**Kick-off: robot vacuum with two spinning mops**

Our client moulds plastic parts and assembles small appliances. It wants a home robot that vacuums and wet-mops in one pass, for households that clean daily and don't want to tend the machine. Volume is 300,000 a year. The client has no two-shot moulding presses, and final assembly is by hand.

**Size and supply**
- Fits a 400 mm circle when parked, soft bristles aside; under 115 mm high; under 4.5 kg.
- 14.4 V supply, 75 W average draw, at least 50 minutes a charge.

**Cleaning**
- Suction 0.1 bar, sealed.
- Holds 200 ml of dust and 40 ml of water.
- Each mop presses the floor with at least 2.5 N.
- Along a wall on one side, no more than 8 mm stays unmopped.
- On carpet, wet mops stay at least 6 mm above hard-floor level.

**Getting about**
- 0.4 m/s on hard floor; crosses 18 mm door sills.
- Finds its way in the dark and stops at stairs.
- Pushes furniture with no more than 15 N before it senses the contact.

**Station (existing; the robot backs in)**

Heights are above the floor.
- Two charging contacts, 28 mm apart about the centre line, at 52 mm; 20 V, 2 A.
- Water nipple for an 8 mm valve, on the centre line at 66 mm.
- Dust suction nozzle, 46.8 mm left of centre at 59.5 mm.
- Infrared beacon, 38 kHz, on the centre line at 37 mm.
- A tray under the docked robot catches drips.

**Use and care**
- Indoors, with hair, grit and wet floors; 1,000 hours of cleaning.
- Owners clear hair and wash the mops without tools. The battery comes out with a screwdriver.
- Fingers can't reach the fan when the dust container is out.

# The design

## What the floor asks

The worst moments are a sill, a wall and a carpet edge. I budget 4.0 kg, or 40 N. On an 18 mm sill I let the two drive wheels carry all of it, 20 N each. At a wall a mop must reach almost to the body's widest point. At a carpet both mops must rise.

Sizes below are in mm. The body is 353 across the bumper. Parked, the mop fringes reach 181.5 from the centre and the side brush's rubber arms 182.4, so everything but the side bristles fits a 365 circle.

## Layout and what lost

| Question | Chosen | Rejected, and why |
|---|---|---|
| Mopping to the wall | Right mop swings out 48° | Two equal fixed mops that meet in the middle and come within 8 of the edge of a 400 circle are 192 across. They reach at least 56 ahead of the centre line and take the wheels' place |
| Lifting the mops | Reverse the mop's own motor | A lift motor per mop adds two motors and two leads |
| Third support | Caster in front | A rear caster rolls over the wiped floor |
| Finding the way | Laser scanner in a turret, 104 high | A camera under a flat top is 87 high, but needs light |
| Energy | Eight 18650 cells, 75 Wh | Four cells hold 37 Wh: 30 minutes at 75 W |
| Roller height | Chamber floats 5.4 | A fixed roller that touches hard floor can't rise on carpet |

From front to rear come caster, battery, roller, dust bin, then fan and mops. The wheels stand beside the roller. The side brush sits at the front right, on the side that follows walls.

## Mops that swing and lift

The pads are 138 across and 131 apart, so their fringes close the seam. Drawn in, the right pad stops 42 short of the bumper's side. Its gear box turns on a post 52 from the spindle. Swung out, the fringe is 1.6 from the wall and the cloth body 6.1.

A spring links the gear box to its driving sector, so a table leg can push the pad back in. The price is a gap of 33 between the swung pads, which the next pass must cover.

Running forward, a motor spins its pad. Running backward, a one-way clutch holds the spindle while two ramps turn under its cross pin: 24 a turn × 135/360 = 9 of lift. The floor has already pushed the pad up 1.5, so it ends 7.5 clear.

## Sills

The bumper's rim is 18 above the floor, with a ramp that starts at 20. Behind it the belly starts with a 50° ramp at 18.7, above the sill but below the bumper's inner lip at 19.8; a square edge at 17.4 would stand 0.6 in the way of a sharp sill. The frames of the two front cliff sensors reach down to 15.5, so they stand back where the belly is already down to 15.2. Their windows look straight down through wells up to 6 deep, which leave a view of 35° to front and rear. They see a stair's edge 20 before the caster's roller gets there; to stop in that from 0.4 m/s takes 0.4²/(2 × 0.02) = 4 m/s², which is to be tested. From its ramp the belly slopes down to 10, so the sill lifts the nose by at least 8 before the 25 mm caster roller meets it. A 54° skid on the roller guard lifts the floating chamber.

A 70 mm wheel on an 18 mm edge has a lever of √(35² − 17²) = 30.6. It needs 20 N × 0.0306 = 0.61 N m and has 0.65 at the current limit. That is thin. From a standstill it also asks for a grip of 30.6/17 = 1.8, which plain rubber lacks, so the tread blocks must hook the edge or a run-up must help. Failing that, the blocks must be deeper; gears of up to 75:1 would add torque and still give 0.4 m/s.

## Torque at each axis

Each three-stage train is taken as 0.9³ = 0.73 efficient.

| Axis | Needs | Gets |
|---|---|---|
| Wheel, 61:1 | 0.61 N m on a sill | 0.27 rated, 0.65 peak; 134 rpm = 0.49 m/s |
| Mop, 44.8:1 | 3 N × 0.6 × 0.043 m = 0.08 N m | 0.20 rated, 183 rpm |
| Mop lift | clutch must hold the motor at its current limit, 0.47 N m | clutch rated 0.6 |
| Mop swing, 3.3:1 | spring, about 0.06 to 0.21 N m | 0.18 rated, 0.30 peak |
| Roller, 6.8:1 | carpet drag, to be tested | 0.052 rated, 1,500 rpm |
| Side brush, 26.5:1 | bristle drag, to be tested | 0.039 rated, 211 rpm |

The wheel axle runs in an 8 × 12 × 8 bronze bush. With the overhang, 20 N at the tyre becomes about 35 N there, or 35/(8 × 8) = 0.55 MPa. Ball bearings carry the roller's ends and the mop sleeves' lower ends.

## Dust, air and water

The roller has four rubber blades and two bristle rows in a V. Comb teeth reach 1.5 into the bristles. A bellows joins the floating chamber to the bin. A bought 60 W blower draws through a pleated filter of 76 × 40.

Inside, the bin is 141.6 × 39.2 × 53.2 = 295 ml. Filter and lid wells take about 55, leaving 240. A rubber flap on the emptying port is shut by the robot's suction and opened by the station's.

Behind the bin, 22 bars guard the fan, at most 3.9 apart at their inner ends. The tank has no level sensor. Its vent leads any surplus into the station's tray.

## Materials and processes

At 300,000 a year almost every shape is worth a mould. Walls are mostly 1.6 to 3, drafted 0.6 to 1°.

| Pieces | Material | Process and what it asks |
|---|---|---|
| Chassis, covers, shell, bumper, most gear cases | ABS | Injection moulded; one slide forms all the shell's rear openings |
| Wheel arms | PA6-GF30 | Moulded; stiff round gears and pivot |
| Gears | acetal, PA6 | Moulded; unlike plastics mesh, except at the roller's last pair |
| Mop spindles | PBT-GF30 | Moulded lying down |
| Tyres, blades, bellows | TPE, TPU | Moulded alone, then stretched on or glued, as there is no two-shot press |
| Bin, tank | PC, PP | Moulded; the tank's lid is welded |
| Gaskets, flaps | foam, EPDM | Die cut from sheet |
| Caster stem | steel C10C | Cold headed, zinc plated |
| Counterweight, contacts | steel, brass | Stamped |
| Guard wire | stainless 304 | Bent |

Motors, clutches, blower, pump, scanner, sensors and battery are bought. The counterweight, about 130 g ahead of the wheels, helps to keep the caster down when the mops lift.

## Leads

Each load has its own lead to the main board. Wheel leads have slack at their arms, and the right mop's lead passes over its pivot. Scanner and key leads are long enough to plug in with the shell held 100 open. With every motor at rated load the pack gives 7.7 A, behind a 10 A fuse.

## Building and opening it

1. Build the wheel, roller, caster and gear-box modules on the bench.
2. Fit gear boxes, fan, ducts, tank and sensors to the chassis.
3. Fit caster, roller, wheels and bumper, then counterweight and main board.
4. Plug in and close the shell.
5. Plug in the battery and close the bottom cover.
6. Add bin, lid, pads, side brush and guard.

Two screw sizes, 2.9 × 9.5 and 2.2 × 6.5, do most of the work. The guard unclips by two tabs, the roller tilts out, the side brush pulls off, and magnets hold the mops. With brush and guard off, six screws free the cover over the battery.

## Check against the brief

| Target | Verdict |
|---|---|
| 400 circle, 115 high | Met when parked: 365, 104. Swung out, the right pad reaches 218 from the centre |
| 4.5 kg | 4.0 estimated; to be weighed |
| 75 W, 50 min | 60 min at 75 W; the average draw is to be tested. A blower at its full 60 W leaves 15 W for all else, so its usual power has to be worked out. Full load, 14.4 × 7.7 = 111 W, gives only 40 min |
| 0.1 bar | About 0.1 estimated: at 52,000 rpm the 48 fan wheel's rim runs at 130.7 m/s, and the air that spins with it gives ½ × 1.2 × 130.7² = 10,200 Pa. At 30,000 rpm it would be at most 1.2 × 75.4² = 6,800 Pa, or 0.07 bar. The driver holds the blower to 60 W, so it turns more slowly at full flow: there even 36,000 rpm could take 60 × (36/30)³ = 104 W and raise the pack's 7.7 A to 10.7, past the 10 A fuse. Whether 60 W reach 52,000 rpm when sealed is to be tested |
| 200 ml dust, 40 ml water | Met: about 240 and 50 |
| 2.5 N a mop | About 3 N estimated; to be tested |
| 8 mm at the wall | 6.1 to the cloth and 1.6 to the fringe with the bumper touching; at the distance it steers by, at most 8 − 6.1 = 1.9 for the cloth, to be tested |
| Mops 6 mm up | Met: 7.5 |
| 0.4 m/s | Met: 0.49 at rated motor speed |
| 18 mm sill | To be tested: torque margin 6%, grip not shown. Behind the rim even a sharp edge meets a ramp, which starts at 18.7 |
| Dark, stairs | Laser scanner and four cliff sensors; to be tested. None looks behind the wheels: it needs rear sensors, or must back only over floor just crossed |
| 15 N contact | Missed above the bumper, where nothing senses a knock. Behind it the drivers' limit gives just 15 N with gears 0.73 efficient; better gears push harder, so it must be set from the measured push. On the bumper about 8 N straight on, up to 13 from the side; to be tested |
| Station | Met: contacts 28 apart at 52, valve at 66, dust port 46.8 left at 59.5, receiver at 36.6 behind a window 6 high |
| 1,000 hours | To be tested; the brushed motors are a likely limit, the battery an earlier one. At an hour a charge it sees 1,000 charges; such cells usually keep 80% after 300 to 500, or 48 min at 75 W. Longer-lived cells or spare packs must be planned |
| Hair, grit, wet floors | Not shown: each mop spindle leaves its gear case through an unsealed gap of 0.4, and 1.2 at the spindle's flats, right under the clutch. A seal has to be drawn |
| Care without tools, battery by screwdriver | Met: guard, roller, brush and pads come off by hand, the battery's cover by six screws |
| Fingers and fan | Met: 3.9 gaps |

One weakness remains at the top. The turret stands above the bumper and has no contact switch. An edge 80 to 87 high strikes the deck's rim, and one 87 to 104 high the turret. The wheels can then push with up to 2 × 0.65/0.035 = 37 N. The turret's four pillars should bear about 550 N, still to be tested.

The bumper must rise to cover the deck's rim, and the turret needs a sprung cap that works a switch. To clear the bumper's wall and travel, the deck's front must draw in from 173.5 to less than 169.8, and the lid, at 169.6, with it. Their new lines have to be worked out, and so has the way the cap moves above the turning scanner.

Nothing senses a knock behind the bumper either. In reverse and in turns on the spot, the drivers therefore hold each wheel to 15 × 0.035/2 = 0.26 N m. With 20 N on a wheel that is a lever of 13, which climbs only 35 − √(35² − 13²) = 2.5, so backing onto rugs and onto the station's tray has to be tested. Higher edges need a contact switch at the rear in place of this limit.

## Blind to knocks at the top

The model that follows still has the low bumper and the fixed turret cap. Both changes hold up its release, as together they mend a missed target.

design.py (build123d, millimetres) builds the pieces and their assembly, and ends with product, the parts list, where each made piece names the folder of its shop programs. Its other words: bodies: what moves as one, the first standing still; joins: how the copies of a body hold; joints: a tree, each at 0 in the pose drawn; stops: copies that meet at the end of a range; couples: gears, screws, belts and cables; followers: pushed along until they touch; springs: their two ends; cables: drawn only; order: each copy with the way it comes from, and how far; show: about six seconds of the product at work; beside: lies by the product; bends: pressed aside as the other moves; yearly: how many are made in a year; spec: the ratings, loads, sizes and flows of such a product; drives: what moves each axis. Part 1 of 5:

FILE: design.py
"""Z = 0 is the crown of the lidar turret, +y is forward, +x is the robot's left; the floor that it cleans is at z = HEIGHT."""
import functools
import math

from build123d import *


# ---- Moulding and fits
DRAFT, DEEP_DRAFT, SEAT_DRAFT = 1, 0.6, 0.7  # usual, on tall walls, in bores and on journals
WALL = 2.0
THIN, THICK = 1.6, 3.0  # walls of gear cases, and of the large mouldings
PRESS = 0.04  # interference on a diameter, where shoulders keep the part in as well
GLUE = 0.06  # play of a bonded seat, on a diameter
RUN = 0.2  # play of a moulded running fit, on a diameter
BUSH_PLAY = 0.12  # of an acetal journal at the tight end of its bronze bush
LEAD_IN = 0.3
BIG_SCREW, BIG_PILOT, BIG_CLEAR, BIG_BOSS = 2.9, 2.3, 3.2, 6.2  # ISO 7049 ST2.9
SMALL_SCREW, SMALL_PILOT, SMALL_CLEAR, SMALL_BOSS = 2.2, 1.7, 2.5, 5.0  # ISO 7049 ST2.2
GEAR_PIN, GEAR_PIN_SEAT, SHORT_PIN, LONG_PIN = 2.0, 1.98, 13.8, 15.8  # needle rollers DIN 5402: never longer than this, and 0.27 shorter at most
SHIFT = 0.3  # profile shift of each small pinion; its wheel has as much less
BACKLASH = 0.09  # modules, taken off each gear

# ---- Body
HEIGHT = 104
BUMPER_R, SHELL_R = 176.5, 174.5
LID_Z, DECK_Z, DECK_IN = 17.4, 20.2, 23.2
FLOOR_IN, FLOOR_Z = 79, 82  # the chassis floor
COVER_IN, COVER_Z = 92, 94  # the bottom cover

# ---- Motors
CAN_SHAFT, CAN_SHAFT_L, PINION_W = 2, 6.2, 4
CAN_370_D, CAN_370_L, CAN_370_BOSS, CAN_370_PITCH, ENCODER_L, ENCODER_REACH = 24.4, 30.8, 6.4, 17, 3, 16.6
CAN_385_D, CAN_385_L, CAN_385_BOSS, CAN_385_PITCH, CAN_385_SHAFT, CAN_385_SHAFT_L = 27.7, 37.8, 10, 16, 2.3, 12
CAN_THREAD_L, N20_THREAD_L, KNURL = 4, 2.2, 0.05
CAN_500_D, CAN_500_L = 32, 19.5  # boss and threads as the 370
CAN_300_L = 12.3
N20_W, N20_H, N20_L, N20_SHAFT, N20_FLAT, N20_SHAFT_L, N20_PITCH = 12, 10, 24, 3, 2.5, 10, 9
SWITCH_T, SWITCH_PITCH, SWITCH_HINGE, SWITCH_REACH, SWITCH_FREE, SWITCH_TRAVEL = 5.8, 6.5, (-5.4, 5.3), 10.8, 12.5, 10.5  # 13 x 6 microswitch

# ---- Drive wheels. Arm outlines are (y, z); their third size is x
TYRE_D, TYRE_X, TYRE_W, TREAD, BLOCKS = 70, 103, 22, 1.2, 20
RIM_D, RIM_KEYS, TYRE_STRETCH = 59, 6, 1.3
AXLE, ARM_PIVOT, WHEEL_MOTOR = (6, 94), (58, 76), (42, 60)  # as the wheel hangs out
ARM_SWING = 26.5  # 25 mm at the axle
WHEEL_STAGES = (0.6, 12, 50), (0.7, 12, 44), (0.8, 12, 48)  # module, teeth; 61 : 1
ARM_X, ARM_RIM, ARM_OUT, ARM_END = 127, 136.6, 142.2, 144.2  # back plate, joint face, cover's bulge, cover's bosses
ARM_INNER_END = 100.2
WHEEL_MOTOR_X = 135  # the motor's seat; it keeps the encoder's magnet off the well's wall
ARM_CAP_H, PINION_ROOM = 1.1, 10  # the cover's caps over pins and pinion
WHEEL_GEAR_X = 140.3, 137, 128.8  # first and second gear's outer face, axle gear's inner face
AXLE_D, AXLE_HEX, AXLE_END, AXLE_SHOULDER = 8, 6.2, 110, 118.8
BUSH_OD, BUSH_L, BUSH_X = 12, 8, 120.4  # sintered bush 8 x 12 x 8, ISO 2795
PIVOT_PIN, PIVOT_PIN_L, PIVOT_PIN_X = 4, 50, 97  # ISO 2338
LEVER_L, LEVER_W, SPRING_X = 49.5, 5, 124
WHEEL_SPRING_OD, WHEEL_SPRING_WIRE, SPRING_POST_Y = 5.6, 0.6, -39
FENDER_R, FENDER_FROM, FENDER_TO = 37, 146, 196

# ---- Caster
CASTER, CASTER_WELL, CASTER_ANGLE, TRAIL = (0, 133), 48, -44, 7.5
CASTER_D, CASTER_W, CASTER_PIN, CASTER_PIN_L = 25, 18, 3, 28
CUP_D, CUP_Z, CUP_TOP, SNAP_Y = 43, 68, 96, (9.4, 11.6)
PRONG_HALF, PRONG_BACK, PRONG_SLIT, PRONG_ROOT = 3.3, 10.9, 1.3, 85  # the axle's clips: half their width, their back, the slit round them
CASTER_WASHER, CUP_END_PLAY, CUP_RIM_GAP = (9, 4.3, 0.8), 0.15, 0.9  # ISO 7089 M4; the cup tilts by 0.65 at its rim
STEM_D, STEM_HEAD_Z, STEM_END, CASTER_BOSS_Z = 4, 77, 53, 56

# ---- Roller and its floating chamber. Roller, float pivot and motor are (y, z)
ROLLER, ROLLER_X, ROLLER_D, CORE_L = (30, 79), -5, 41, 152
CORE_R, CORE_VALLEY, CORE_BORE, TWIST = 12.4, 11.2, 18.4, 60
BLADE_R, BLADE_L, BLADE_ANGLE, BRISTLE_ANGLE, BRISTLE_L, TUFT_PITCH = 17.5, 151.6, 60, 105, 146, 4.2
CAP_D, CAP_L, CAP_GRIP, SQUARE = 26, 7, 3, 6
HOOD_R, HOOD_X = 22.6, (-88.6, 79.2)
FLANGE_Z, FRAME_Z, FRAME_TOP = 84, 86, 88
FRAME_X, FRAME_Y = (-96.8, 81.2), (-10, 61.5)
FRAME_SCREWS = [(-92.5, 57), (6, 57), (77, 57)]
FRAME_PEGS = [(-80, -5), (-5, -6), (66, -5)]
LATCH_X, LATCH_W, HOOK_X = (-63.5, 53.5), 19, (-57, 47)
FLOAT_PIVOT, FLOAT_ANGLE, STUB_D, STUB_L = (-6, 85), 8.5, 4, 3.8  # 5.4 mm at the roller: the bristles reach 0.9 past the floor
PORT_W, PORT_H, PORT_Z, PORT_FLANGE, FOLD, FOLD_AT = 54, 13, 67, 7, 5.2, 2.6
IDLE_X, IDLE_W, IDLE_Z = (-95, -89.2), 11.6, 73
IDLE_BEARING, SOCKET_BEARING = (3, 7, 3), (10, 15, 4)  # 683 and 6700
ROLLER_MOTOR = (36, 40)
ROLLER_STAGES = (0.6, 11, 45), (0.7, 18, 26), (0.7, 26, 30)  # 6.8 : 1 through an idler
GEARCASE_X, GEARCASE_IN, GEARCASE_RIM, GEARCASE_OUT = 81.6, 83.4, 93.8, 95.4
GEARCASE_EARS, EAR_Z = [(77, 57), (77, 2.8)], 70.2
ROLLER_GEAR_X, SOCKET_BEARING_X, ROLLER_PIN_X = 84.8, 80.4, 82.3
FRAME_SCREW_Z, TONGUE_Y = 87.5, 57
GUARD_AT, GUARD_FOOT = (350, 0), 83.7
GUARD_MOUTH, GUARD_RAMP, GUARD_NOSE_Z = (-83, 73, 14.6, 48), 44, 91  # the ramp leaves 3 mm for crumbs when the chamber is down
SKID_X, SKID_Y, SKID_ANGLE, SKID_T = (FRAME_X[0] + 2, FRAME_X[1] - 2), 65, 54, 1.1  # the guard's sloping front, on which a sill lifts the chamber: its ends, tip, slope and wall
FLOAT_REST_X = (-40, -20)  # the chassis' tab under the chamber's flange
LIP_Y, LIP_T, LIP_END, LIP_L, STRIP_T = (3.6, 12.2), 0.8, 101.7, 160, 1.2
LIP_SCREWS = [(-7.5 + 45 * k, 7.6) for k in (-1.5, -0.5, 0.5, 1.5)]
WIRE_D, WIRE_Y, WIRE_FOOT, WIRE_R, WIRE_SLOPE = 1, (14.2, 48.8), 90.5, (1.5, 18.4), 10  # it bows 0.4 clear of the blades and 0.7 of the floor
WEDGE_Y = (WIRE_Y[1] + 0.9, WIRE_Y[1] + 5.5)  # a wedge leads a sill's edge over the wire's front leg

# ---- Mops. Gear boxes are drawn round their spindle, with the last pinion on +x
MOP_X, MOP_Y, PAD_D, PAD_BODY_D, MOP_CAP_D = 65.5, -91.5, 138, 129, 33
HOLDER_D, HOLDER_Z, PAD_Z, MOP_CAP_Z, PILE_Z = 122, 95.5, 98.5, 103.5, 104.9  # the floor pushes the pads up 1.5 against their springs
LOOP_PITCH, LOOP_ROW, LOOP_H, FRINGES = 4.6, 3, 0.56, 100  # the knitted pile
MOP_STAGES = (0.5, 12, 44), (0.6, 12, 40), (0.8, 12, 44)  # 44.8 : 1
MOP_ANGLES = -125, 112  # left and right gear box
BOX_LID, BOX_RIM, BOX_IN, BOX_OUT = 61, 62.6, 75.4, 77
BOX_GEAR_Z = 63, 66.3, 70.1
MOP_BEARING, MOP_BEARING_Z, MOP_BOSS_D, MOP_BOSS_Z = (17, 26, 5), 75.1, 29.4, 82.4  # 6803
CLUTCH_D, CLUTCH_HUB_D, CLUTCH_W, CLUTCH_Z, CLUTCH_KEYS = 22, 13.5, 6, 80.6, 4  # one-way clutch: free while the pad mops, locked backward
BOX_PIN_Z, PIN_CAP_D, PIN_CAP_H = (61.2, 62), 5, 1.2
SLEEVE_TOP, SLEEVE_BORE, TOWER_TOP, TOWER_BORE = 37, 14.3, 32.4, 18
SPINDLE_D, SPINDLE_FLATS, SPINDLE_Z, SPINDLE_END, STEM_HEX, MAGNET_Z, MAGNET_H = 10, 8.4, 56, 96, 6, 76.2, 15
CROSS_PIN_Z, LIFT, LIFT_LEAD = 60, 9, 24
MOP_SPRING_OD, MOP_SPRING_WIRE = 5.6, 0.4
SWING_PIVOT, SWING, SWING_POST_D, SWING_PLAY = (-100, -52.5), 48, 8, 0.5  # 42 mm at the pad
SWING_STAGE, SWING_PINION_ANGLE, SWING_MOTOR_Z = (0.7, 12, 40), 20, 54.3
SECTOR_Z, SECTOR_W, SECTOR_LEVER_W, SWING_DOG = 58.4, 4, 6, (12, 4)  # the dog's radius and size
SWING_HOOKS, SWING_HOOK_D = [(14, -140), (46, -101)], 3.4  # radius and angle from the pivot: on the sector, on the case
SWING_BARB, SWING_BARB_W, SWING_BARB_Z, SWING_BARB_ANGLES = 0.7, 1.8, 56.8, (130, -85)  # a barb behind each post keeps the spring's hook on
SWING_SPRING_OD, SWING_SPRING_WIRE, SWING_SPRING_Z = 5.6, 0.7, 57.4
SWING_POSTS = [(-89, -33), (-77, -33)]

# ---- Side brush
BRUSH, BRUSH_ANGLE, BRUSH_R, BRUSH_HUB_D, BRUSH_ARM_R = (-116.5, 88.5), 92, 79, 26, 36
BRUSH_Z, BRUSH_ARM_Z, BRUSH_TOP, BRUSH_CORE_D, BRUSH_SQUARE, BRUSH_SHAFT_END = 96.4, 98.6, 102.4, 10, 4.2, 96
BRUSH_STAGES = *MOP_STAGES[:2], (0.8, 12, 26)  # 26.5 : 1
BRUSH_BUSH_Z, BRUSH_CATCH_Z = 78, 91
TUFT_SLOPE = 9  # the tips press 2 mm on the floor

# ---- Chassis
CHASSIS_FRONT_R, CHASSIS_REAR_R, SPLIT_Y = 164.3, 171.2, 3  # bumper and shell end at +-SPLIT_Y
WELL_X, WELL_Y, WELL_ROOF, WELL_WALL = (99.6, 144.5), (-42, 72.8), 30.6, 2.1
BAY_X, BAY_Y, BAY_ROOF, PLUG_WINDOW = (-65, 93.5), (66.2, 105.8), 49.4, (69.5, 91.5, 85, 104)
BATTERY_X, BATTERY_L, BATTERY_W, BATTERY_LEAD = -64.5, 135, 38, (76, 96)  # 2 x 2 x 2 cells 18650
BIN_X, BIN_Y, BIN_WELL_TOP = (-65, 82), (-53.4, -6.4), 24  # the well at its floor
OPENING_Y = (-3.4, 64)  # for the roller module
FAN, PLENUM_HALF, PLENUM_REAR, PLENUM_TOP, PLENUM_WING = (0, -96), 34, -131, 29, (-47.5, -63)
FAN_D, FAN_Z, FAN_H, FAN_EARS, FAN_EAR_Z, SNOUT_X, SNOUT_Z = 62, 45, 26, [(-27, -64), (27, -64)], 60, (-28, -8), (49, 67)
FAN_BARS, FAN_BAR_R, FAN_BAR_W, FAN_BAR_GAP = 22, (18, 23), 1.8, 1  # the grille round the blower's inlet
FAN_COVER_POSTS = [(-49.6, -65.1), (32.6, -73), (28.4, -125)]
FILTER_X, FILTER_Z, FILTER_W, FILTER_H, FILTER_DEPTH, PLEAT = -7.5, 52, 76, 40, 15, 2  # 30 cm2 of face and 350 of paper
EXHAUST, EXHAUST_TOP, EXHAUST_R = [(-62, -134), (-5.2, -134), (-5.2, -140), (-24, -151), (-24, -180), (-62, -180)], 38, 170.6  # the room behind the blower's outlet
EXHAUST_POSTS = [(-46, -130.4), (-65.6, -138)]
EMPTY_X, EMPTY_Z, EMPTY_PORT, EMPTY_MOUTH, EMPTY_SEAL = 49.6, 44.5, (14, 20), (18.8, 25.2), 3  # through this port the station empties the bin
DUCT_X, DUCT_THROAT, DUCT_Y, DUCT_WALL, DUCT_POSTS = 46.8, (12.4, 24), (-79, -161), 1.4, [(66.5, -63), (60, -150)]
SHELL_POSTS, SHELL_POST_Z = [(-154.5, -39.5), (157, -28), (-74, 118.5), (114, 101), (-74, -143), (76, -141)], 76
COVER_SCREWS, COVER_BOSS_Z = [(-59.5, 128), (59.5, 128), (109, 82), (145.5, -46.5), (0, -46)], 88
BOARD_POSTS, BOARD_Z, BOARD_T = [(-56, 80), (80, 80), (-48, 134), (48, 134)], 40, 1.6
WEIGHT, WEIGHT_L, WEIGHT_W, WEIGHT_T, WEIGHT_PITCH = (9, 86), 120, 28, 5, 80  # it keeps the caster down when the pads are lifted
CLIFF_PEGS, CLIFF_SOCKET, CLIFF_SOCKET_Y = [(-9, 0), (9, 0)], (5.8, 3.6), -1.1
CLIFFS, CLIFF_L, CLIFF_W, CLIFF_Z = [((-46, 146), 17), ((46, 146), -17), ((-155.5, 32), 78.5), ((155.5, 32), -78.5)], 26, 8, 87.6  # the front two stand back, where the belly hides their frames from a sill
CARPET, CARPET_D, CARPET_Z = (-39.7, 117), 14, 87
CAMERA_POSTS, CAMERA_Z, WALL_SENSOR_POST = [(-34, 150), (34, 150)], 56, (-154, 19)
TANK, TANK_Z, TANK_POSTS = [(101, -52, 3), (151, -52, 3), (141, -83, 8), (123, -96, 8), (101, -96, 3)], 42, [(95, -56), (112, -102)]  # 50 ml
PUMP, PUMP_D, NOZZLES = (83, -64.5), 16, [(-78, -137), (35, -135), (124, -104)]  # right pad (all through its swing), left pad, overflow
NIPPLE_D, NOZZLE_TOP = 2.8, 73  # for silicone tube 2 x 3
BIN_HOOK_Y, BIN_CATCH_Z, BIN_TAB = -24, 35.6, 5
SPEAKER_ANGLE, SPEAKER_R, SPEAKER_Z = -50, 164, 58
WHEEL_LEAD_X, FAN_LEAD = 111, (-76, 33.4)
FRONT_WALLS, FRONT_WALL_Z = [(3, 19), (33, 50), (70, 77), (103, 110), (128, 134)], 32  # from angle to angle
REAR_WALLS, REAR_WALL_R, REAR_WALL_Z = [(-176, -152), (-43, -4)], 169.4, 27
RIBS = {  # the two ends of each, by the z of its edge
    52: [((-99, 69.4), (-64, 69.4)), ((-99, -14), (-66, -14)), ((83, -14), (99, -14)), ((83, -34), (99, -34)), ((48, 107), (48, 134)), ((-54, 107), (-48, 134)),
         ((94.5, 91), (135.6, 91)), ((120, 74), (120, 91)), ((146, 20), (161.6, 20)), ((146, -14), (167.4, -14)), ((146, -38), (163.6, -38)), ((-146, -14), (-167.4, -14)), ((-146, -26), (-166, -26))],
    66: [((25, 134), (48, 134)), ((-25, 134), (-48, 134))],
    72: [((14, -131), (14, -160)), ((-14, -146), (-14, -160)), ((-14, -160), (14, -160))],
}
CONTACT_X, CONTACT_POST_Y, CONTACT_Z, CONTACT_T, CONTACT_W = 14, -160, 60, 0.4, 10
RECEIVER_POST, RECEIVER_Z, RECEIVER_SEAT = (0, -152), 67.4, 71.8  # the two eyes that find the station's beam

# ---- Bottom cover
COVER_FLAT_R, COVER_R, COVER_EDGE_Z, COVER_REAR_R = 148, 164.5, 86.6, 170.9
SILL_RAMP_Z = 85.3  # the front edge slopes from here, 18.7 above the floor
DOME_R, DOME_Z, DOME_RING_D = 39, 97.2, 32
LABEL = (-55.5, 55.5, 68, 107.5)
BULGE_FLAT_Y, LATCH_ARROW = 9, 3.4
WHEEL_SLOT_Y, PAD_ROOM_R = (-25, 47.6), 70.6
WING_END, WING_EAR_W, WING_EAR_Z = -34, 10, SHELL_POST_Z + WALL  # the right wing ends in an ear, sunk into the floor under the first shell screw
COVER_RIB_Y = SKID_Y + 1.7  # it leaves room to hook the guard in
COVER_RIBS = [((-88, COVER_RIB_Y), (88, COVER_RIB_Y)), ((-66, COVER_RIB_Y), (-66, 117.9)), ((-66, 117), (-47.6, 117)), ((-31.8, 117), (-19, 117)), ((19, 117), (86, 117)), ((86, COVER_RIB_Y), (86, 117.9)), ((86, 92), (130, 92)), ((38, 117), (38, 143))]

# ---- Bumper
BUMPER_TOP, BUMPER_END, BUMPER_TRAVEL = 23.6, 82.3, 3
RIM_R, RIM_LIP, RIM_TOP, RIM_SCREW_R, RIM_SCREWS = 162, 84.2, 86, 170.3, (4, 31, 60, 90, 120, 149, 176)
RIM_RAMP_Z, RIM_RAMP_R = 84, 173.8  # the rim's edge slopes, and rides up a 20 mm sill
GUIDE, BUMPER_SPRING_X, BUMPER_SEAT_Y, BUMPER_SPRING_L, BUMPER_SPRING_OD, BUMPER_SPRING_WIRE = (157, 9), 70, 147, 14, 5, 0.5
BUMPER_SIDE, FINGER_SLANT = 2.1, 22  # a knock from the side drives the bumper so far across and back, and the slant presses that side's switch home
BUMPER_SWITCH, DROP_SWITCH = (84, 130), (113.6, 38.3)
WINDOW_W, WINDOW_H, WINDOW_Z = 76, 18, 50

# ---- Top
DECK_R, LID_R = 173.5, 169.6
SKIRTS, SKIRT_Z = [(51, 69), (111, 127), (135, 148)], 68
DECK_RIBS = [((46, 56, 66, 80, 90, 100, 114), 126, 163), ((-148, -138, -128, -120), 110, 171.5), ((-110,), 138, 171.5), ((-24,), 146, 171.5)]  # angles, and from what radius to what
TURRET, TURRET_D, CAP_RIM_Z, COLLAR_Z, PILLAR_R = (0, 38), 76, 6.5, 14, 32
PILLAR_W, PILLAR_ENDS, PILLAR_SINK = 5.2, (29.4, 33.2), 0.6  # the pillars bear 550 N of a knock, and their feet stand in pockets
LIDAR_HEAD_D, LIDAR_Z, LIDAR_MOTOR, LIDAR_BELT_Z, LIDAR_PULLEYS = 50, 30, (-46, -8), 26.4, (9, 44)
LIDAR_POSTS = (20, 110, 250)
KEYS, KEY_D, KEY_BOARD_Z, KEY_BOARD_T, KEY_POSTS = [(-17, 108), (0, 108), (17, 108)], 11, 28, 1.2, [(0, 94.5), (-12, 121), (12, 121)]
LID_MAGNETS, LID_MAGNET_D = [(-48, 152), (48, 152), (-30, -152), (30, -152)], 5  # 20 N hold the lid, and 11 N lift it at the scoop
SCOOP_W, SCOOP_Y, SCOOP_Z = 38, -157, 30.2  # room for two fingers under the lid's rear edge
POWER_SWITCH, POWER_BODY, POWER_KNOB, POWER_TRAVEL = (35, 108), (8.5, 3.7, 3.5), (1.5, 4), 2  # under the lid
VENT_X, VENT_Z, VENT_PITCH, VENTS = (84, 114), 44, 4.2, 7
GRILLE_X, GRILLE_Z, GRILLE_SLOT, GRILLE_SLOTS = (-60.5, -25.5), 41.5, 2.4, 9
REFILL, REFILL_Y = (0, 38), -173.2  # (x, z) and y of its mouth

# ---- Boards. A socket lies on an edge of the main board, so far along it
BOARD_X, BOARD_Y, SOCKET_Z = (-64, 88), (74, 141), 36.2
KEY_BOARD, CONTACT_BOARD, DOCK_SOCKET_Y, KEY_SOCKET_X = (-28, 43, 89, 125), (-20, 24, -166, -142), -148.6, 22
CONTACT_FOOT, CONTACT_BACK, CONTACT_H, CONTACT_BEND = 9.6, 4.4, 13, 0.8
SOCKET_EDGES = {
    "rear": {"right mop": -44, "swing": -30.4, "fan": -18.7, "dock": -7.6, "lidar": 4, "keys": 17, "roller": 29.4, "pump": 39, "speaker": 46.6, "receiver": 55.4, "left mop": 68},
    "left": {"left wheel": 92, "left drop": 104, "left cliff": 113},
    "right": {"right wheel": 92, "right drop": 103.5, "side brush": 111, "right sensors": 128},
    "front": {"right bumper": -58, "carpet": -38.5, "right front cliff": -29, "camera": 0, "left front cliff": 29, "left bumper": 59},
}


# ======== Sketches ========
def polar(r, angle, at=(0, 0)):
    return at[0] + r * math.cos(math.radians(angle)), at[1] + r * math.sin(math.radians(angle))


def bearing_to(a, b):
    return math.degrees(math.atan2(b[1] - a[1], b[0] - a[0]))


def meet(a, ra, b, rb, side):
    """The point ra from a and rb from b, left (1) or right (-1) of the line from a to b."""
    d = math.dist(a, b)
    return polar(ra, bearing_to(a, b) + side * math.degrees(math.acos((ra * ra + d * d - rb * rb) / (2 * ra * d))), a)


def swung(point, about, angle):
    return polar(math.dist(point, about), bearing_to(about, point) + angle, about)


def disc(d, *centres):
    with BuildSketch() as sketch:
        with Locations(*(centres or [(0, 0)])):
            Circle(d / 2)
    return sketch.sketch


def ring(outer, inner, *centres):
    return disc(outer, *centres) - disc(inner, *centres)


def poly(*corners):
    """A polygon; a corner (x, y, r) is rounded."""
    if sum(a[0] * b[1] - a[1] * b[0] for a, b in zip(corners, corners[1:] + corners[:1])) < 0:
        corners = corners[::-1]
    with BuildSketch() as sketch:
        Polygon(*[c[:2] for c in corners], align=None)
        for c in corners:
            if len(c) > 2 and c[2]:
                fillet(sketch.vertices().sort_by_distance((c[0], c[1], 0))[0], c[2])
    return sketch.sketch


def rect(x0, x1, y0, y1, r=0):
    return poly((x0, y0, r), (x1, y0, r), (x1, y1, r), (x0, y1, r))


def plate(length, width, r=0, at=(0, 0), angle=0):
    return Pos(*at) * Rot(Z=angle) * rect(-length / 2, length / 2, -width / 2, width / 2, r)


def hexagon(across_flats):
    return poly(*[polar(across_flats / math.sqrt(3), 60 * k) for k in range(6)])


def wedge(a0, a1, at=(0, 0), reach=400):
    return poly(at, *[polar(reach, a0 + (a1 - a0) * k / 4, at) for k in range(5)])


def hull(*circles):
    """The outline of a band round circles (centre, radius)."""
    outer = [max(circles, key=lambda c: c[0][0] * math.cos(t) + c[0][1] * math.sin(t) + c[1]) for t in (math.radians(k + 0.3) for k in range(360))]
    outer = [c for c, before in zip(outer, outer[-1:] + outer) if c is not before]
    ways = [bearing_to(a, b) - math.degrees(math.acos((ra - rb) / math.dist(a, b))) for (a, ra), (b, rb) in zip(outer, outer[1:] + outer[:1])]
    with BuildSketch() as sketch:
        with BuildLine():
            for k, (c, r) in enumerate(outer):
                following, rf = outer[(k + 1) % len(outer)]
                ThreePointArc(polar(r, ways[k - 1], c), polar(r, ways[k - 1] + (ways[k] - ways[k - 1]) % 360 / 2, c), polar(r, ways[k], c))
                Line(polar(r, ways[k], c), polar(rf, ways[k], following))
        make_face()
    return sketch.sketch


def arc_slot(about, r, a0, a1, width):
    return (ring(2 * r + width, 2 * r - width, about) & wedge(a0, a1, about)) + disc(width, polar(r, a0, about), polar(r, a1, about))


def slot(a, b, width):
    return hull((a, width / 2), (b, width / 2))


def grown(circles, by):
    return hull(*[(c, r + by) for c, r in circles])


@functools.cache
def gear(module, teeth, shift=0):
    """An involute spur gear of 20 degrees, with a tooth on +x."""
    alpha, pitch = math.radians(20), module * teeth / 2
    base, root, tip = pitch * math.cos(alpha), pitch + module * (shift - 1.25), pitch + module * (shift + (0.8 if shift > 0 else 1))
    involute = lambda a: math.tan(a) - a
    half = lambda r: math.degrees((math.pi / 2 + 2 * shift * math.tan(alpha) - BACKLASH) / teeth + involute(alpha) - involute(math.acos(min(base / r, 1))))
    low = base if base > root + 0.1 else root
    flank, edges = (low, (low + tip) / 2, tip), []
    for k in range(teeth):
        a, following = 360 * k / teeth, 360 * (k + 1) / teeth
        rising, falling = [polar(r, a - half(r)) for r in flank], [polar(r, a + half(r)) for r in flank[::-1]]
        edges += [Edge.make_three_point_arc(*rising), Edge.make_line(rising[-1], falling[0]), Edge.make_three_point_arc(*falling)]
        gap = [falling[-1], *([polar(root, a + half(low)), polar(root, following - half(low))] if low > root else []), polar(low, following - half(low))]
        edges += [Edge.make_line(p, q) for p, q in zip(gap, gap[1:])]
    return Face(Wire(edges))


def centres(stage):
    """The centre distance of a stage (module, pinion's teeth, wheel's teeth)."""
    return stage[0] * (stage[1] + stage[2]) / 2


def wheel_tip(stage):
    return stage[0] * (stage[2] / 2 + 1)


def phases(stages, axes, last=0):
    """The angle at which each gear of a train stands in mesh, from the motor's to the last."""
    angles = [last]
    for (_, small, large), a, b in list(zip(stages, axes, axes[1:]))[::-1]:
        way = bearing_to(a, b)
        angles.insert(0, way + 180 / small + (way + 180 - angles[0]) * large / small)
    return angles


# ======== Features: each adds to, or cuts from, the piece being built ========
def prisms(outlines, z0, z1, draft=DRAFT):
    """Each outline, as it is at z0, extruded to z1 and narrowing by the draft."""
    solids, way = [], math.copysign(1, z1 - z0)
    for outline in outlines if isinstance(outlines, list) else [outlines]:
        for face in outline.faces():
            solid = Solid.extrude(Pos(Z=z0) * face, (0, 0, z1 - z0))
            sides = [f for f in solid.faces() if abs(f.normal_at().Z) < 0.5]
            solids.append(solid.draft(sides, Plane((0, 0, z0), z_dir=(0, 0, way)), draft) if draft else solid)
    return solids


def revolved(profile, *places):
    """The profile (radius, z[, corner radius]) turned about z at each place."""
    solid = Solid.revolve(Plane.XZ * poly(*profile).face(), 360, Axis.Z)
    return [Pos(*p) * solid for p in places or [(0, 0)]]


def twisted(outline, length, angle):
    """The outline extruded both ways from z = 0 with a twist: a V."""
    half = Solid.extrude_linear_with_rotation(outline.face(), (0, 0, 0), (0, 0, length / 2), angle)
    return half + half.mirror(Plane.XY)


def pad(outlines, z0, z1, draft=DRAFT, on=Plane.XY):
    add([on * s for s in prisms(outlines, z0, z1, draft)])


def pocket(outlines, z0, z1, draft=DRAFT, on=Plane.XY):
    add([on * s for s in prisms(outlines, z0, z1, draft)], mode=Mode.SUBTRACT)


def turned(profile, *places, mode=Mode.ADD):
    add(revolved(profile, *places), mode=mode)


def holes(places, d, z0, z1, lead=0):
    """Cored holes from their mouth at z0 to z1, with a lead-in. Wide deep ones have draft, and the size d at their far end."""
    wide = d / 2 + (taper(z1 - z0, SEAT_DRAFT) if d > 3.05 and abs(z1 - z0) > 3 else 0)
    mouth = [(wide + lead, z0), (wide, z0 + math.copysign(lead, z1 - z0))] if lead else [(wide, z0)]
    turned([(0, z0), *mouth, (d / 2, z1), (0, z1)], *places, mode=Mode.SUBTRACT)


def bush_seat(at, d, z0, z1):
    """A drafted bore from its mouth at z0, with six straight ribs that the bush crushes."""
    holes([at], d + PRESS, z0, z1, LEAD_IN)
    pad(ring(d + 1, d - 3 * PRESS, at) & Sketch([plate(2, 0.9, 0, polar(d / 2, 60 * k, at), 60 * k) for k in range(6)]), z1 - math.copysign(BUSH_L - 1, z1 - z0), z1, 0)


def posts(places, root, top, d=BIG_BOSS):
    """Screw posts, d across at the top."""
    turned([(0, root), (d / 2 + taper(top - root), root), (d / 2, top), (0, top)], *places)


def pilots(places, d, z0, z1):
    """Pilot holes for thread-forming screws, with a lead-in and draft; d across where the thread grips."""
    r = d / 2 + taper(2.5, SEAT_DRAFT)
    turned([(0, z0), (r + LEAD_IN, z0), (r, z0 + math.copysign(LEAD_IN, z1 - z0)), (r - taper(z1 - z0, SEAT_DRAFT), z1), (0, z1)], *places, mode=Mode.SUBTRACT)


def post_holes(places, root, top, back):
    """The pilot holes of posts; a tall post is also cored from the back of its wall."""
    tall = abs(top - root) > 9 * BIG_PILOT
    end = top + math.copysign(10, root - top) if tall else root
    pilots(places, BIG_PILOT, top, end)
    if tall:
        holes(places, 3.4, back, end)


def rib(a, b, width=WALL):
    return plate(math.dist(a, b), width, 0, ((a[0] + b[0]) / 2, (a[1] + b[1]) / 2), bearing_to(a, b))


def taper(depth, draft=DRAFT):
    return abs(depth) * math.tan(math.radians(draft))


def compound_gear(first, second, wheel_width, pinion_width):
    """The wheel of one stage from z = 0, and on it the pinion of the next."""
    with BuildPart() as part:
        pad(gear(first[0], first[2], -SHIFT), 0, wheel_width, 0)
        pocket(ring(first[0] * (first[2] - 8.5), 5.4), 0, wheel_width - 1.8, 0)
        pad(gear(second[0], second[1], SHIFT), wheel_width, wheel_width + pinion_width, 0)
        holes([(0, 0)], GEAR_PIN + RUN / 2, 0, wheel_width + pinion_width, LEAD_IN)
    return part.part


def motor_pinion(stage, shaft, width):
    with BuildPart() as part:
        pad(gear(stage[0], stage[1], SHIFT), 0, width, 0)
        holes([(0, 0)], shaft - PRESS / 2, 0, width, LEAD_IN)  # for the knurled shaft
    return part.part


def mirrored(piece):
    with BuildPart() as part:
        add(piece.mirror(Plane.XY))
    return part.part


def coil(outer, wire, length):
    with BuildPart() as part:
        pad(ring(outer, outer - 2 * wire), 0, length, 0)
    return part.part


# ======== Standard parts ========
def screw(d, length, head, high, point):
    """Pan head with a cross recess; the shank points to -z."""
    tip = [(0.1 * d, -length), (d / 2, point - length)] if point > 0.5 else [(d / 2 - point, -length), (d / 2, point - length)]
    with BuildPart() as part:
        turned([(0, -length), *tip, (d / 2, 0), (head / 2, 0), (head / 2, 0.5 * high), (0.33 * head, high), (0, high)])
        pocket(plate(0.55 * head, 0.13 * head) + plate(0.13 * head, 0.55 * head), high, 0.5 * high, 0)
    return part.part


@functools.cache
def make_tapping_screw(d, length):
    return screw(d, length, round(1.9 * d, 1), 0.83 * d, 0.8 * d)


@functools.cache
def make_machine_screw(d, length):
    return screw(d, length, *{1.6: (3.2, 1.3), 2.5: (5, 2.1), 3: (5.6, 2.4)}[d], 0.12 * d)


@functools.cache
def make_pin(d, length):
    c = 0.1 * d
    with BuildPart() as pin:
        turned([(0, 0), (d / 2 - c, 0), (d / 2, c), (d / 2, length - c), (d / 2 - c, length), (0, length)])
    return pin.part


@functools.cache
def make_ring(outer, inner, length):
    """A washer, bush, magnet or bearing ring, standing on z = 0."""
    with BuildPart() as part:
        pad(ring(outer, inner) if inner else disc(outer), 0, length, 0)
    return part.part


def make_bearing_inner(bore, outer, width):
    return make_ring(bore + (outer - bore) / 3, bore, width)


def make_bearing_outer(bore, outer, width):
    return make_ring(outer, bore + (outer - bore) / 3 + 0.1, width)


def make_e_clip():
    with BuildPart() as clip:
        pad(ring(7, 3.2) - poly((0, 1.2), (4, 1.9), (4, -1.9), (0, -1.2)), 0, 0.6, 0)
    return clip.part


def can(d, length, boss, pitch, thread, shaft):
    """A brushed motor's can: its seat is z = 0, the shaft points to +z."""
    with BuildPart() as motor:
        turned([(0, -length), (d / 2 - 0.5, -length), (d / 2 - 0.5, 3 - length), (d / 2, 3 - length), (d / 2, 0, 0.9), (boss / 2, 0), (boss / 2, THIN), (0, THIN)])
        pad([plate(0.4, 2.4, 0, (s * d / 3, 0)) for s in (1, -1)], -length, -length - 2.5, 0)  # terminals
        pocket(disc(shaft + 0.04), THIN, -length, 0)
        pocket(disc(thread, (pitch / 2, 0), (-pitch / 2, 0)), 0, -CAN_THREAD_L, 0)
    return motor.part


def rotor(shaft, back, front, magnet=0):
    with BuildPart() as part:
        turned([(0, -back), (shaft / 2, -back), (shaft / 2, front - 0.2), (shaft / 2 - 0.2, front), (0, front)])
        pad(poly(*[polar(shaft / 2 + KNURL * (-1) ** k, 15 * k) for k in range(24)]), front - PINION_W + 0.5, front - 0.5, 0)  # straight knurl
        if magnet:
            pad(disc(magnet), -back, 1.5 - back, 0)
    return part.part


@functools.cache
def make_motor_370():
    with BuildPart() as motor:
        add(can(CAN_370_D, CAN_370_L, CAN_370_BOSS, CAN_370_PITCH, 3, CAN_SHAFT))
        pad(ring(CAN_370_D - 2, 4) + rect(-6, 6, 8, ENCODER_REACH), -CAN_370_L, -CAN_370_L - 1, 0)  # Hall encoder board
        pad(rect(-5.5, 5.5, CAN_370_D / 2 + 0.4, ENCODER_REACH), -CAN_370_L, 4 - CAN_370_L, 0)  # its socket
    return motor.part


@functools.cache
def make_rotor_370():
    return rotor(CAN_SHAFT, CAN_370_L + ENCODER_L, CAN_SHAFT_L, 12)


def make_motor_385():
    return can(CAN_385_D, CAN_385_L, CAN_385_BOSS, CAN_385_PITCH, 2.5, CAN_385_SHAFT)


def make_rotor_385():
    return rotor(CAN_385_SHAFT, CAN_385_L, CAN_385_SHAFT_L)


def make_motor_500():
    return can(CAN_500_D, CAN_500_L, CAN_370_BOSS, CAN_370_PITCH, 3, CAN_SHAFT)


def make_rotor_500():
    return rotor(CAN_SHAFT, CAN_500_L, CAN_SHAFT_L)


def make_gear_motor():
    with BuildPart() as motor:
        pad(plate(N20_W, N20_H, 0.5), 0, -9, 0)
        pad(disc(N20_W) & plate(N20_W + 1, N20_H - 0.2), -9, -N20_L, 0)
        pad(plate(N20_W + 4, N20_H + 2, 1, (2, 0)), -N20_L, -N20_L - 1, 0)  # Hall encoder board, with its magnet and socket
        pad([disc(9), plate(3.4, 10, 0, (8.2, 0))], -N20_L - 1, -N20_L - 3.5, 0)
        pad(disc(4), 0, 0.8, 0)
        pocket(disc(N20_SHAFT + 0.06), 0.8, -4.5, 0)
        pocket(disc(1.6, (N20_PITCH / 2, 0), (-N20_PITCH / 2, 0)), 0, -N20_THREAD_L, 0)
    return motor.part


def d_shaft(less=0):
    return disc(N20_SHAFT - less) & rect(-2, 2, -2, N20_FLAT - N20_SHAFT / 2 - less / 2)


def make_gear_motor_shaft():
    with BuildPart() as shaft:
        pad(disc(N20_SHAFT), -4.5, 1, 0)
        pad(d_shaft(), 1, N20_SHAFT_L, 0)
    return shaft.part


@functools.cache
def make_switch():
    """The origin lies between its holes; the lever is at +y."""
    with BuildPart() as case:
        pad(plate(12.8, 6.5, 0.4, (0, 1.75)), 0, SWITCH_T, 0)
        pad([plate(0.5, 3.5, 0, (x, -3.25)) for x in (-5.08, 0, 5.08)], 2.3, 3.5, 0)
        for z in (0, SWITCH_T - 1.2):
            pad(disc(1.8, SWITCH_HINGE), z, z + 1.2, 0)
        pocket(disc(1, SWITCH_HINGE), 1.2, SWITCH_T - 1.2, 0)
        pocket(disc(2, (SWITCH_PITCH / 2, 0), (-SWITCH_PITCH / 2, 0)), 0, SWITCH_T, 0)
    return case.part


@functools.cache
def make_switch_lever():
    """It lies along x from its hinge."""
    with BuildPart() as lever:
        pad(rect(0, SWITCH_REACH, 0, 0.3) + disc(0.9), 1.3, SWITCH_T - 1.3, 0)
    return lever.part


# ======== Drive wheels ========
WHEEL_GEAR_2 = meet(AXLE, centres(WHEEL_STAGES[2]), WHEEL_MOTOR, 30.8, 1)
WHEEL_GEAR_1 = meet(WHEEL_GEAR_2, centres(WHEEL_STAGES[1]), WHEEL_MOTOR, centres(WHEEL_STAGES[0]), -1)
WHEEL_AXES = [WHEEL_MOTOR, WHEEL_GEAR_1, WHEEL_GEAR_2, AXLE]
WHEEL_MOTOR_ANGLE = bearing_to(WHEEL_MOTOR, WHEEL_GEAR_1) + 90
WHEEL_MOTOR_SCREWS = [polar(s * CAN_370_PITCH / 2, WHEEL_MOTOR_ANGLE, WHEEL_MOTOR) for s in (1, -1)]
ARM_ROOM = [(WHEEL_MOTOR, CAN_370_D / 2 + 0.3), *[(c, wheel_tip(s) + 0.5) for c, s in zip(WHEEL_AXES[1:], WHEEL_STAGES)]]
ARM_SCREWS = [polar(23.4, 130, AXLE), polar(23.4, 222, AXLE), polar(16.7, -95, WHEEL_MOTOR), polar(22.6, -5, WHEEL_GEAR_2)]
SPRING_HOOK = polar(LEVER_L, -90 - ARM_SWING / 2, ARM_PIVOT)


@functools.cache
def arm_outline():
    return grown(ARM_ROOM, THIN + 0.1) + [slot(p, polar(3.5, bearing_to(p, WHEEL_GEAR_1), p), SMALL_BOSS + 0.4) for p in ARM_SCREWS] + disc(8.4, ARM_PIVOT) + plate(6, 3.4, 0, polar(5.5, 206, ARM_PIVOT), 26)


def pivot_web():
    return hull((ARM_PIVOT, 4.6), (polar(14, 206, ARM_PIVOT), 11))


@functools.cache
def make_left_arm():
    inside, lever = ARM_X + THIN, bearing_to(ARM_PIVOT, SPRING_HOOK)
    waist = polar(LEVER_L - 9, lever, ARM_PIVOT)
    with BuildPart() as arm:
        pad(arm_outline(), inside, ARM_RIM)
        pad(arm_outline() + pivot_web() + (disc(2 * FENDER_R + 4.4, AXLE) & wedge(FENDER_FROM - 1, FENDER_TO + 1, AXLE)), inside, ARM_X, 0)
        pad(hull((ARM_PIVOT, 4.6), (polar(26, lever, ARM_PIVOT), 6.5), (waist, LEVER_W / 2 - 0.1)) + slot(polar(-4, lever, waist), SPRING_HOOK, LEVER_W), ARM_X, ARM_X + 3, 0)  # spring lever and stop
        pocket(grown(ARM_ROOM, 0), ARM_RIM, inside)
        pad(disc(CAN_370_D + 3.6, WHEEL_MOTOR) - disc(10.6, WHEEL_GEAR_1), inside, ARM_RIM)
        pad(disc(4.8, WHEEL_GEAR_1), inside, WHEEL_GEAR_X[0] - 6.9)
        pad([disc(4.6, WHEEL_GEAR_2)], ARM_X, ARM_X - 3, 0)
        pad(disc(BUSH_OD + 4, AXLE), ARM_X, BUSH_X - 1.2)
        pad(disc(8.2, ARM_PIVOT), ARM_X, ARM_INNER_END)
        pad(disc(LEVER_W - 0.6, SPRING_HOOK), ARM_X, SPRING_X - 7)  # takes the spring's hook and works the drop switch
        pad(ring(2 * FENDER_R + 4.2, 2 * FENDER_R, AXLE) & wedge(FENDER_FROM, FENDER_TO, AXLE), ARM_X, TYRE_X - 0.5)
        pocket(disc(CAN_370_D + 0.6, WHEEL_MOTOR), ARM_X, WHEEL_MOTOR_X)
        holes([WHEEL_MOTOR], CAN_370_BOSS + 0.1, WHEEL_MOTOR_X, WHEEL_MOTOR_X + THIN)
        holes(WHEEL_MOTOR_SCREWS, 3.2, WHEEL_MOTOR_X, WHEEL_MOTOR_X + THIN)
        bush_seat(AXLE, BUSH_OD, inside, BUSH_X)
        holes([AXLE], AXLE_D + 1, BUSH_X, BUSH_X - 1.2)
        holes([WHEEL_GEAR_1], GEAR_PIN_SEAT, WHEEL_GEAR_X[0] - 6.9, ARM_OUT - SHORT_PIN, LEAD_IN)
        holes([WHEEL_GEAR_2], GEAR_PIN_SEAT, inside, ARM_OUT - LONG_PIN, LEAD_IN)
        holes([ARM_PIVOT], PIVOT_PIN + 0.05, ARM_RIM, ARM_X + 2.9, LEAD_IN)
        holes([ARM_PIVOT], PIVOT_PIN - PRESS, ARM_X + 2.9, ARM_X)
        holes([ARM_PIVOT], PIVOT_PIN + 0.05, ARM_INNER_END, ARM_X, LEAD_IN)
        pilots(ARM_SCREWS, SMALL_PILOT, ARM_RIM, inside)
    return arm.part


@functools.cache
def make_left_arm_cover():
    face, roof = ARM_RIM + THIN, ARM_OUT - THIN
    with BuildPart() as cover:
        pad(arm_outline() + pivot_web(), ARM_RIM, face, 0)
        pad(plate(8, THIN, 0, polar(6.5, 206, ARM_PIVOT), 26), face, roof)
        pad(grown(ARM_ROOM[:3], THIN), face, ARM_OUT)
        pad(disc(13, AXLE), face, ARM_END, 6)
        pad(disc(8, ARM_PIVOT), face, ARM_END)
        pad([disc(4.6, WHEEL_GEAR_1, WHEEL_GEAR_2), disc(PINION_ROOM + 2 * THIN, WHEEL_MOTOR)], ARM_OUT, ARM_OUT + ARM_CAP_H, 0)  # shut the gear pins and the pinion in
        pocket(grown(ARM_ROOM[:3], 0), ARM_RIM, roof)
        holes([WHEEL_MOTOR], PINION_ROOM, roof, roof + ARM_CAP_H)
        pad(disc(4.4, WHEEL_GEAR_2), roof, WHEEL_GEAR_X[1] + 0.2)
        pad(disc(11, AXLE), ARM_RIM, WHEEL_GEAR_X[2] + 5.1, 0)
        holes([AXLE], AXLE_D - 1 + RUN / 2, WHEEL_GEAR_X[2] + 5.1, ARM_END - 1.2, LEAD_IN)
        holes([WHEEL_GEAR_1], GEAR_PIN + 0.05, roof, ARM_OUT + 0.2, LEAD_IN)
        holes([WHEEL_GEAR_2], GEAR_PIN + 0.05, WHEEL_GEAR_X[1] + 0.2, ARM_OUT + 0.2, LEAD_IN)
        holes([ARM_PIVOT], PIVOT_PIN + 0.05, ARM_RIM, ARM_END, LEAD_IN)
        holes(ARM_SCREWS, SMALL_CLEAR, ARM_RIM, face)
    return cover.part


def make_right_arm():
    return mirrored(make_left_arm())


def make_right_arm_cover():
    return mirrored(make_left_arm_cover())


def make_wheel_pinion():
    return motor_pinion(WHEEL_STAGES[0], CAN_SHAFT, PINION_W)


def make_wheel_first_gear():
    return compound_gear(*WHEEL_STAGES[:2], 3, 3.7)


def make_wheel_second_gear():
    return compound_gear(*WHEEL_STAGES[1:], 3.4, 4.8)


def make_axle_gear():
    """z = 0 is the gear's inner face; the hexagon drives the hub."""
    module, _, teeth = WHEEL_STAGES[2]
    r = AXLE_D / 2
    end, shoulder, journal = (x - WHEEL_GEAR_X[2] for x in (AXLE_END, AXLE_SHOULDER, ARM_END - 1.4))
    with BuildPart() as part:
        pad(gear(module, teeth, -SHIFT), 0, 4.5, 0)
        pocket(disc(module * (teeth - 8)), 4.5, 2.2, 0)
        turned([(0, shoulder), (r - 0.35, shoulder), (r - BUSH_PLAY / 2 - 0.09, shoulder + 0.3), (r - BUSH_PLAY / 2, 0), (r + 0.3, 2.2), (r + 0.2, 4.9),
                (r - 0.45, 4.9), (r - 0.56, journal - LEAD_IN), (r - 0.85, journal), (0, journal)])
        pad(hexagon(AXLE_HEX), shoulder, end)
        holes([(0, 0)], 3.4, journal, end + 12)
        pilots([(0, 0)], BIG_PILOT, end, end + 12)
    return part.part


def rim_keys(r, play):
    return [plate(2.4 + play, 3 + play, 0, polar(r, 360 * k / RIM_KEYS), 360 * k / RIM_KEYS) for k in range(RIM_KEYS)]


def make_hub():
    """z = 0 is the dished side, toward the robot's middle."""
    r, seat, top = RIM_D / 2, AXLE_END - TYRE_X, AXLE_SHOULDER - TYRE_X
    with BuildPart() as hub:
        turned([(0, seat - 2), (4, seat - 2), (4.2, seat - 3.5), (r - 7, seat - 3.5, 6), (r - 2, 0), (r + 1.3, 0), (r + 1.3, 1), (r + 0.1, 1), (r - 0.25, TYRE_W), (r - 1.9, TYRE_W),
                (r - 2.25, 3.4), (r - 6.4, seat - 1.5, 4), (5.6, seat - 1.5), (5.4, top), (0, top)])
        pad([plate(14, 1.2, 0, polar(12, 60 * k + 30), 60 * k + 30) for k in range(6)], seat - 2, seat + 1.4)
        pad(rim_keys(r, 0), 1, TYRE_W)
        pocket(hexagon(AXLE_HEX + 0.1), top, seat)
        holes([(0, 0)], BIG_CLEAR, seat - 2, seat)
    return hub.part


def make_tyre():
    r, half, bore = TYRE_D / 2, TYRE_W / 2, (RIM_D - TYRE_STRETCH) / 2
    with BuildPart() as tyre:
        turned([(bore + 1.3, 0), (r - TREAD, 0), (r - TREAD, TYRE_W), (bore - 0.25, TYRE_W), (bore + 0.1, 1), (bore + 1.3, 1)])
        pocket(rim_keys(bore, 0.06), 1, TYRE_W)
        pitch, band = 360 / BLOCKS, ring(TYRE_D, TYRE_D - 2 * TREAD - 1)
        for row, side in enumerate((0, TYRE_W)):  # two rows of blocks, staggered
            pad([band & wedge(pitch * (k + row / 2 - 0.32), pitch * (k + row / 2 + 0.32)) for k in range(BLOCKS)], half, side)
            pocket([plate(1.2, 2.2, 0, polar(r - TREAD - 0.5, pitch * k / 3), pitch * k / 3) for k in range(3 * BLOCKS)], side, abs(side - 1), 0)  # serrated shoulders
    return tyre.part


WHEEL_SPRING_L = SPRING_HOOK[0] - LEVER_W / 2 + 0.3 - SPRING_POST_Y - 2


def make_wheel_spring():
    return coil(WHEEL_SPRING_OD, WHEEL_SPRING_WIRE, WHEEL_SPRING_L)


# ======== Caster: the roller trails along +x ========
CASTER_AXLE_Z = HEIGHT - CASTER_D / 2


def axle_slot(*steps):
    """A slot over the axle, from its half widths and their heights above it."""
    return poly(*[(TRAIL + w, CASTER_AXLE_Z + h) for w, h in steps], *[(TRAIL - w, CASTER_AXLE_Z + h) for w, h in steps[::-1]])


def snap_windows():
    return [Plane.XZ * prisms(axle_slot((1.7, STEM_HEAD_Z - 2 - CASTER_AXLE_Z), (1.51, 0.3), (1.24, 0.9)), s * SNAP_Y[0], s * SNAP_Y[1], 0)[0] for s in (1, -1)]

def prong_slits():
    """They free two springy prongs in each cheek of the roller's bay."""
    clip = lambda s, grow: rect(TRAIL - PRONG_HALF - grow, TRAIL + PRONG_HALF + grow, s * CASTER_W / 2, s * (PRONG_BACK + grow))
    return prisms([clip(s, PRONG_SLIT) - clip(s, 0) for s in (1, -1)], CUP_TOP + 2, PRONG_ROOT, DEEP_DRAFT)


def make_caster_cup():
    r, half, floor = CUP_D / 2, CASTER_W / 2 + 0.5, STEM_HEAD_Z + 1
    outside = revolved([(0, CUP_Z + 2), (r, CUP_Z + 2), (r - 0.45, 92.5, 7), (10, CUP_TOP + 1.5, 8), (0, CUP_TOP + 1.5)])[0]
    bay = lambda w: rect(TRAIL - CASTER_D / 2 - 1 - w, r + 5, -half - w, half + w, 2 + w)
    with BuildPart() as cup:
        add(outside)
        turned([(0, CUP_Z + 2), (r - 1.8, CUP_Z + 2), (r - 2.25, 91.3, 5.4), (9.6, CUP_TOP - 0.3, 6.4), (0, CUP_TOP - 0.3)], mode=Mode.SUBTRACT)
        add(prisms(bay(2.2), CUP_TOP + 2, floor - 2)[0] & outside)
        add([s & outside for s in prisms([rect(TRAIL - 3.4, TRAIL + 3.4, s * SNAP_Y[1], s * (CASTER_PIN_L / 2 + 1.8), 1) for s in (1, -1)], CUP_TOP + 2, CASTER_AXLE_Z - 3)])
        pocket(bay(0.35), CUP_TOP + 2, floor)
        pad(disc(8.6), floor - 2, CUP_Z)
        holes([(0, 0)], 7.3, floor, STEM_HEAD_Z - CUP_END_PLAY)
        holes([(0, 0)], STEM_D + 0.08, STEM_HEAD_Z - CUP_END_PLAY, CUP_Z)
        for s in (1, -1):  # the axle snaps in past the prongs' lips, and bears in a rigid seat behind them
            pocket(disc(CASTER_PIN + 0.02, (TRAIL, CASTER_AXLE_Z)) + axle_slot((1.51, 0), (1.9, 8)), s * SNAP_Y[1], s * (CASTER_PIN_L / 2 + 0.3), 0, Plane.XZ)
            pocket(axle_slot((1.24, 0.9), (1.24, 1.5), (1.9, 4), (2, 8)), s * SNAP_Y[0], s * SNAP_Y[1], 0, Plane.XZ)
        add(snap_windows() + prong_slits(), mode=Mode.SUBTRACT)
    return cup.part


def make_caster_roller():
    r, half = CASTER_D / 2, CASTER_W / 2
    with BuildPart() as roller:
        with BuildSketch(Plane.XZ):
            with BuildLine():
                ThreePointArc((r - 2.4, -half), (r, 0), (r - 2.4, half))
                Polyline((r - 2.4, half), (0, half), (0, -half), (r - 2.4, -half))
            make_face()
        revolve(axis=Axis.Z)
        for s in (1, -1):
            turned([(3.4, s * half), (r - 3.8, s * half), (r - 4, s * 1.2), (3.7, s * 1.2)], mode=Mode.SUBTRACT)
            holes([(0, 0)], CASTER_PIN + 0.12, s * half, 0, LEAD_IN)
    return roller.part


def make_caster_stem():
    """z = 0 is under its head."""
    r, length, groove = STEM_D / 2, STEM_HEAD_Z - STEM_END, STEM_HEAD_Z - CASTER_BOSS_Z + 0.15
    with BuildPart() as stem:
        turned([(0, 1.4), (3.5, 1.4, 0.3), (3.5, 0), (r, 0), (r, -groove), (1.6, -groove), (1.6, -groove - 0.65), (r, -groove - 0.65), (r, 0.4 - length), (r - 0.4, -length), (0, -length)])
    return stem.part


# ======== Roller: its axis is z, the driven end at +z ========
def bore_keys(width):
    return [plate(3.2 + width, width, 0, (s * (CORE_BORE / 2 + 0.5), 0)) for s in (1, -1)]


def make_roller_core():
    with BuildPart() as core:
        add(twisted(poly(*[polar((CORE_VALLEY, CORE_R)[k % 2], 22.5 * k) for k in range(16)]), CORE_L, TWIST))
        for side in (1, -1):
            pocket(disc(CORE_BORE), side * CORE_L / 2, side * (CORE_L / 2 - CAP_GRIP), 0)
            pocket(disc(CORE_BORE) - bore_keys(1.8), side * (CORE_L / 2 - CAP_GRIP), side * (CORE_L / 2 - 9), SEAT_DRAFT)
            pocket(poly(*[polar(CORE_BORE / 2 - 0.3, 30 * k) for k in range(12)]) - bore_keys(2.2), side * (CORE_L / 2 - 9), side * 1, SEAT_DRAFT)
    return core.part


def strip_foot(half, top):
    """The foot of a strip, which fits a valley of the core."""
    ridge = polar(CORE_R, 22.5)
    x = CORE_VALLEY + 0.04 + (ridge[0] - CORE_VALLEY) * half / ridge[1]
    return [(top, -half), (x, -half), (CORE_VALLEY + 0.04, 0), (x, half), (top, half)]


def along_blade(outline):
    """The V, lying evenly about +x."""
    return twisted(Rot(Z=-TWIST / 2) * outline, BLADE_L, TWIST * BLADE_L / CORE_L)


@functools.cache
def make_blade():
    with BuildPart() as blade:
        add(along_blade(poly(*strip_foot(2.2, CORE_R + 0.2), (CORE_R + 0.8, 1), (BLADE_R, 0.6), (BLADE_R, -0.6), (CORE_R + 0.8, -1))))
    return blade.part


@functools.cache
def make_bristle_strip():
    tuft = Plane.YZ * prisms(plate(1.6, 2.7), CORE_VALLEY + 0.9, ROLLER_D / 2, -4)[0]
    with BuildPart() as strip:
        add(twisted(poly(*strip_foot(2.2, CORE_R + 0.4)), BRISTLE_L, TWIST * BRISTLE_L / CORE_L))
        add([Pos(Z=s * z) * Rot(Z=2 * TWIST * z / CORE_L) * tuft for z in (TUFT_PITCH * (k + 0.5) for k in range(int(BRISTLE_L / 2 / TUFT_PITCH))) for s in (1, -1)])
    return strip.part


def end_cap():
    """z = 0 lies on the core's end."""
    r, bore = CAP_D / 2, CORE_BORE / 2
    with BuildPart() as cap:
        turned([(0, 0), (r, 0), (r - 0.15, CAP_L), (r - 1.7, CAP_L), (r - 1.85, WALL), (0, WALL)])
        turned([(bore - 1.9, 0), (bore - GLUE, 0), (bore - GLUE, 0.7 - CAP_GRIP), (bore - 0.3, 0.2 - CAP_GRIP), (bore - 0.5, -8), (bore - 1.7, -8)])
        pocket(bore_keys(2.2), -8, 0.1 - CAP_GRIP)
        pocket([rect(s * (bore + 0.05), s * CORE_R, -2, 2) for s in (1, -1)], 0, 0.3, 0)  # room for the core's gate mark
        pocket([plate(0.8, 1.2, 0, polar(r - 0.2, 15 * k), 15 * k) for k in range(24)], CAP_L, CAP_L - 2.8, 0)
    return cap.part


def make_drive_cap():
    with BuildPart() as cap:
        add(end_cap())
        pad(disc(8.4), WALL, CAP_L + 1.2)
        pad(plate(SQUARE, SQUARE, 0.8), CAP_L + 1.2, CAP_L + 7.4, 4)  # tapered, so that the roller tilts out
        pocket(disc(2.9), 0, CAP_L + 5)
    return cap.part


def make_idle_cap():
    with BuildPart() as cap:
        add(end_cap())
        pad(disc(6.6), WALL, CAP_L + 0.4)
        pad(disc(4.2), CAP_L + 0.4, CAP_L + 1.2, 0)
        holes([(0, 0)], IDLE_BEARING[0] + PRESS, CAP_L + 1.2, 1.2, LEAD_IN)
    return cap.part


def make_idle_block():
    """z = 0 faces the roller; y is toward the floor."""
    with BuildPart() as block:
        pad(rect(-IDLE_W / 2, IDLE_W / 2, IDLE_Z - ROLLER[1], FRAME_Z - ROLLER[1], 2.5), 0, IDLE_X[1] - IDLE_X[0])
        holes([(0, 0)], IDLE_BEARING[1] + GLUE, 0, IDLE_BEARING[2], LEAD_IN)
        holes([(0, 0)], 5.4, IDLE_BEARING[2], 4.6)
    return block.part
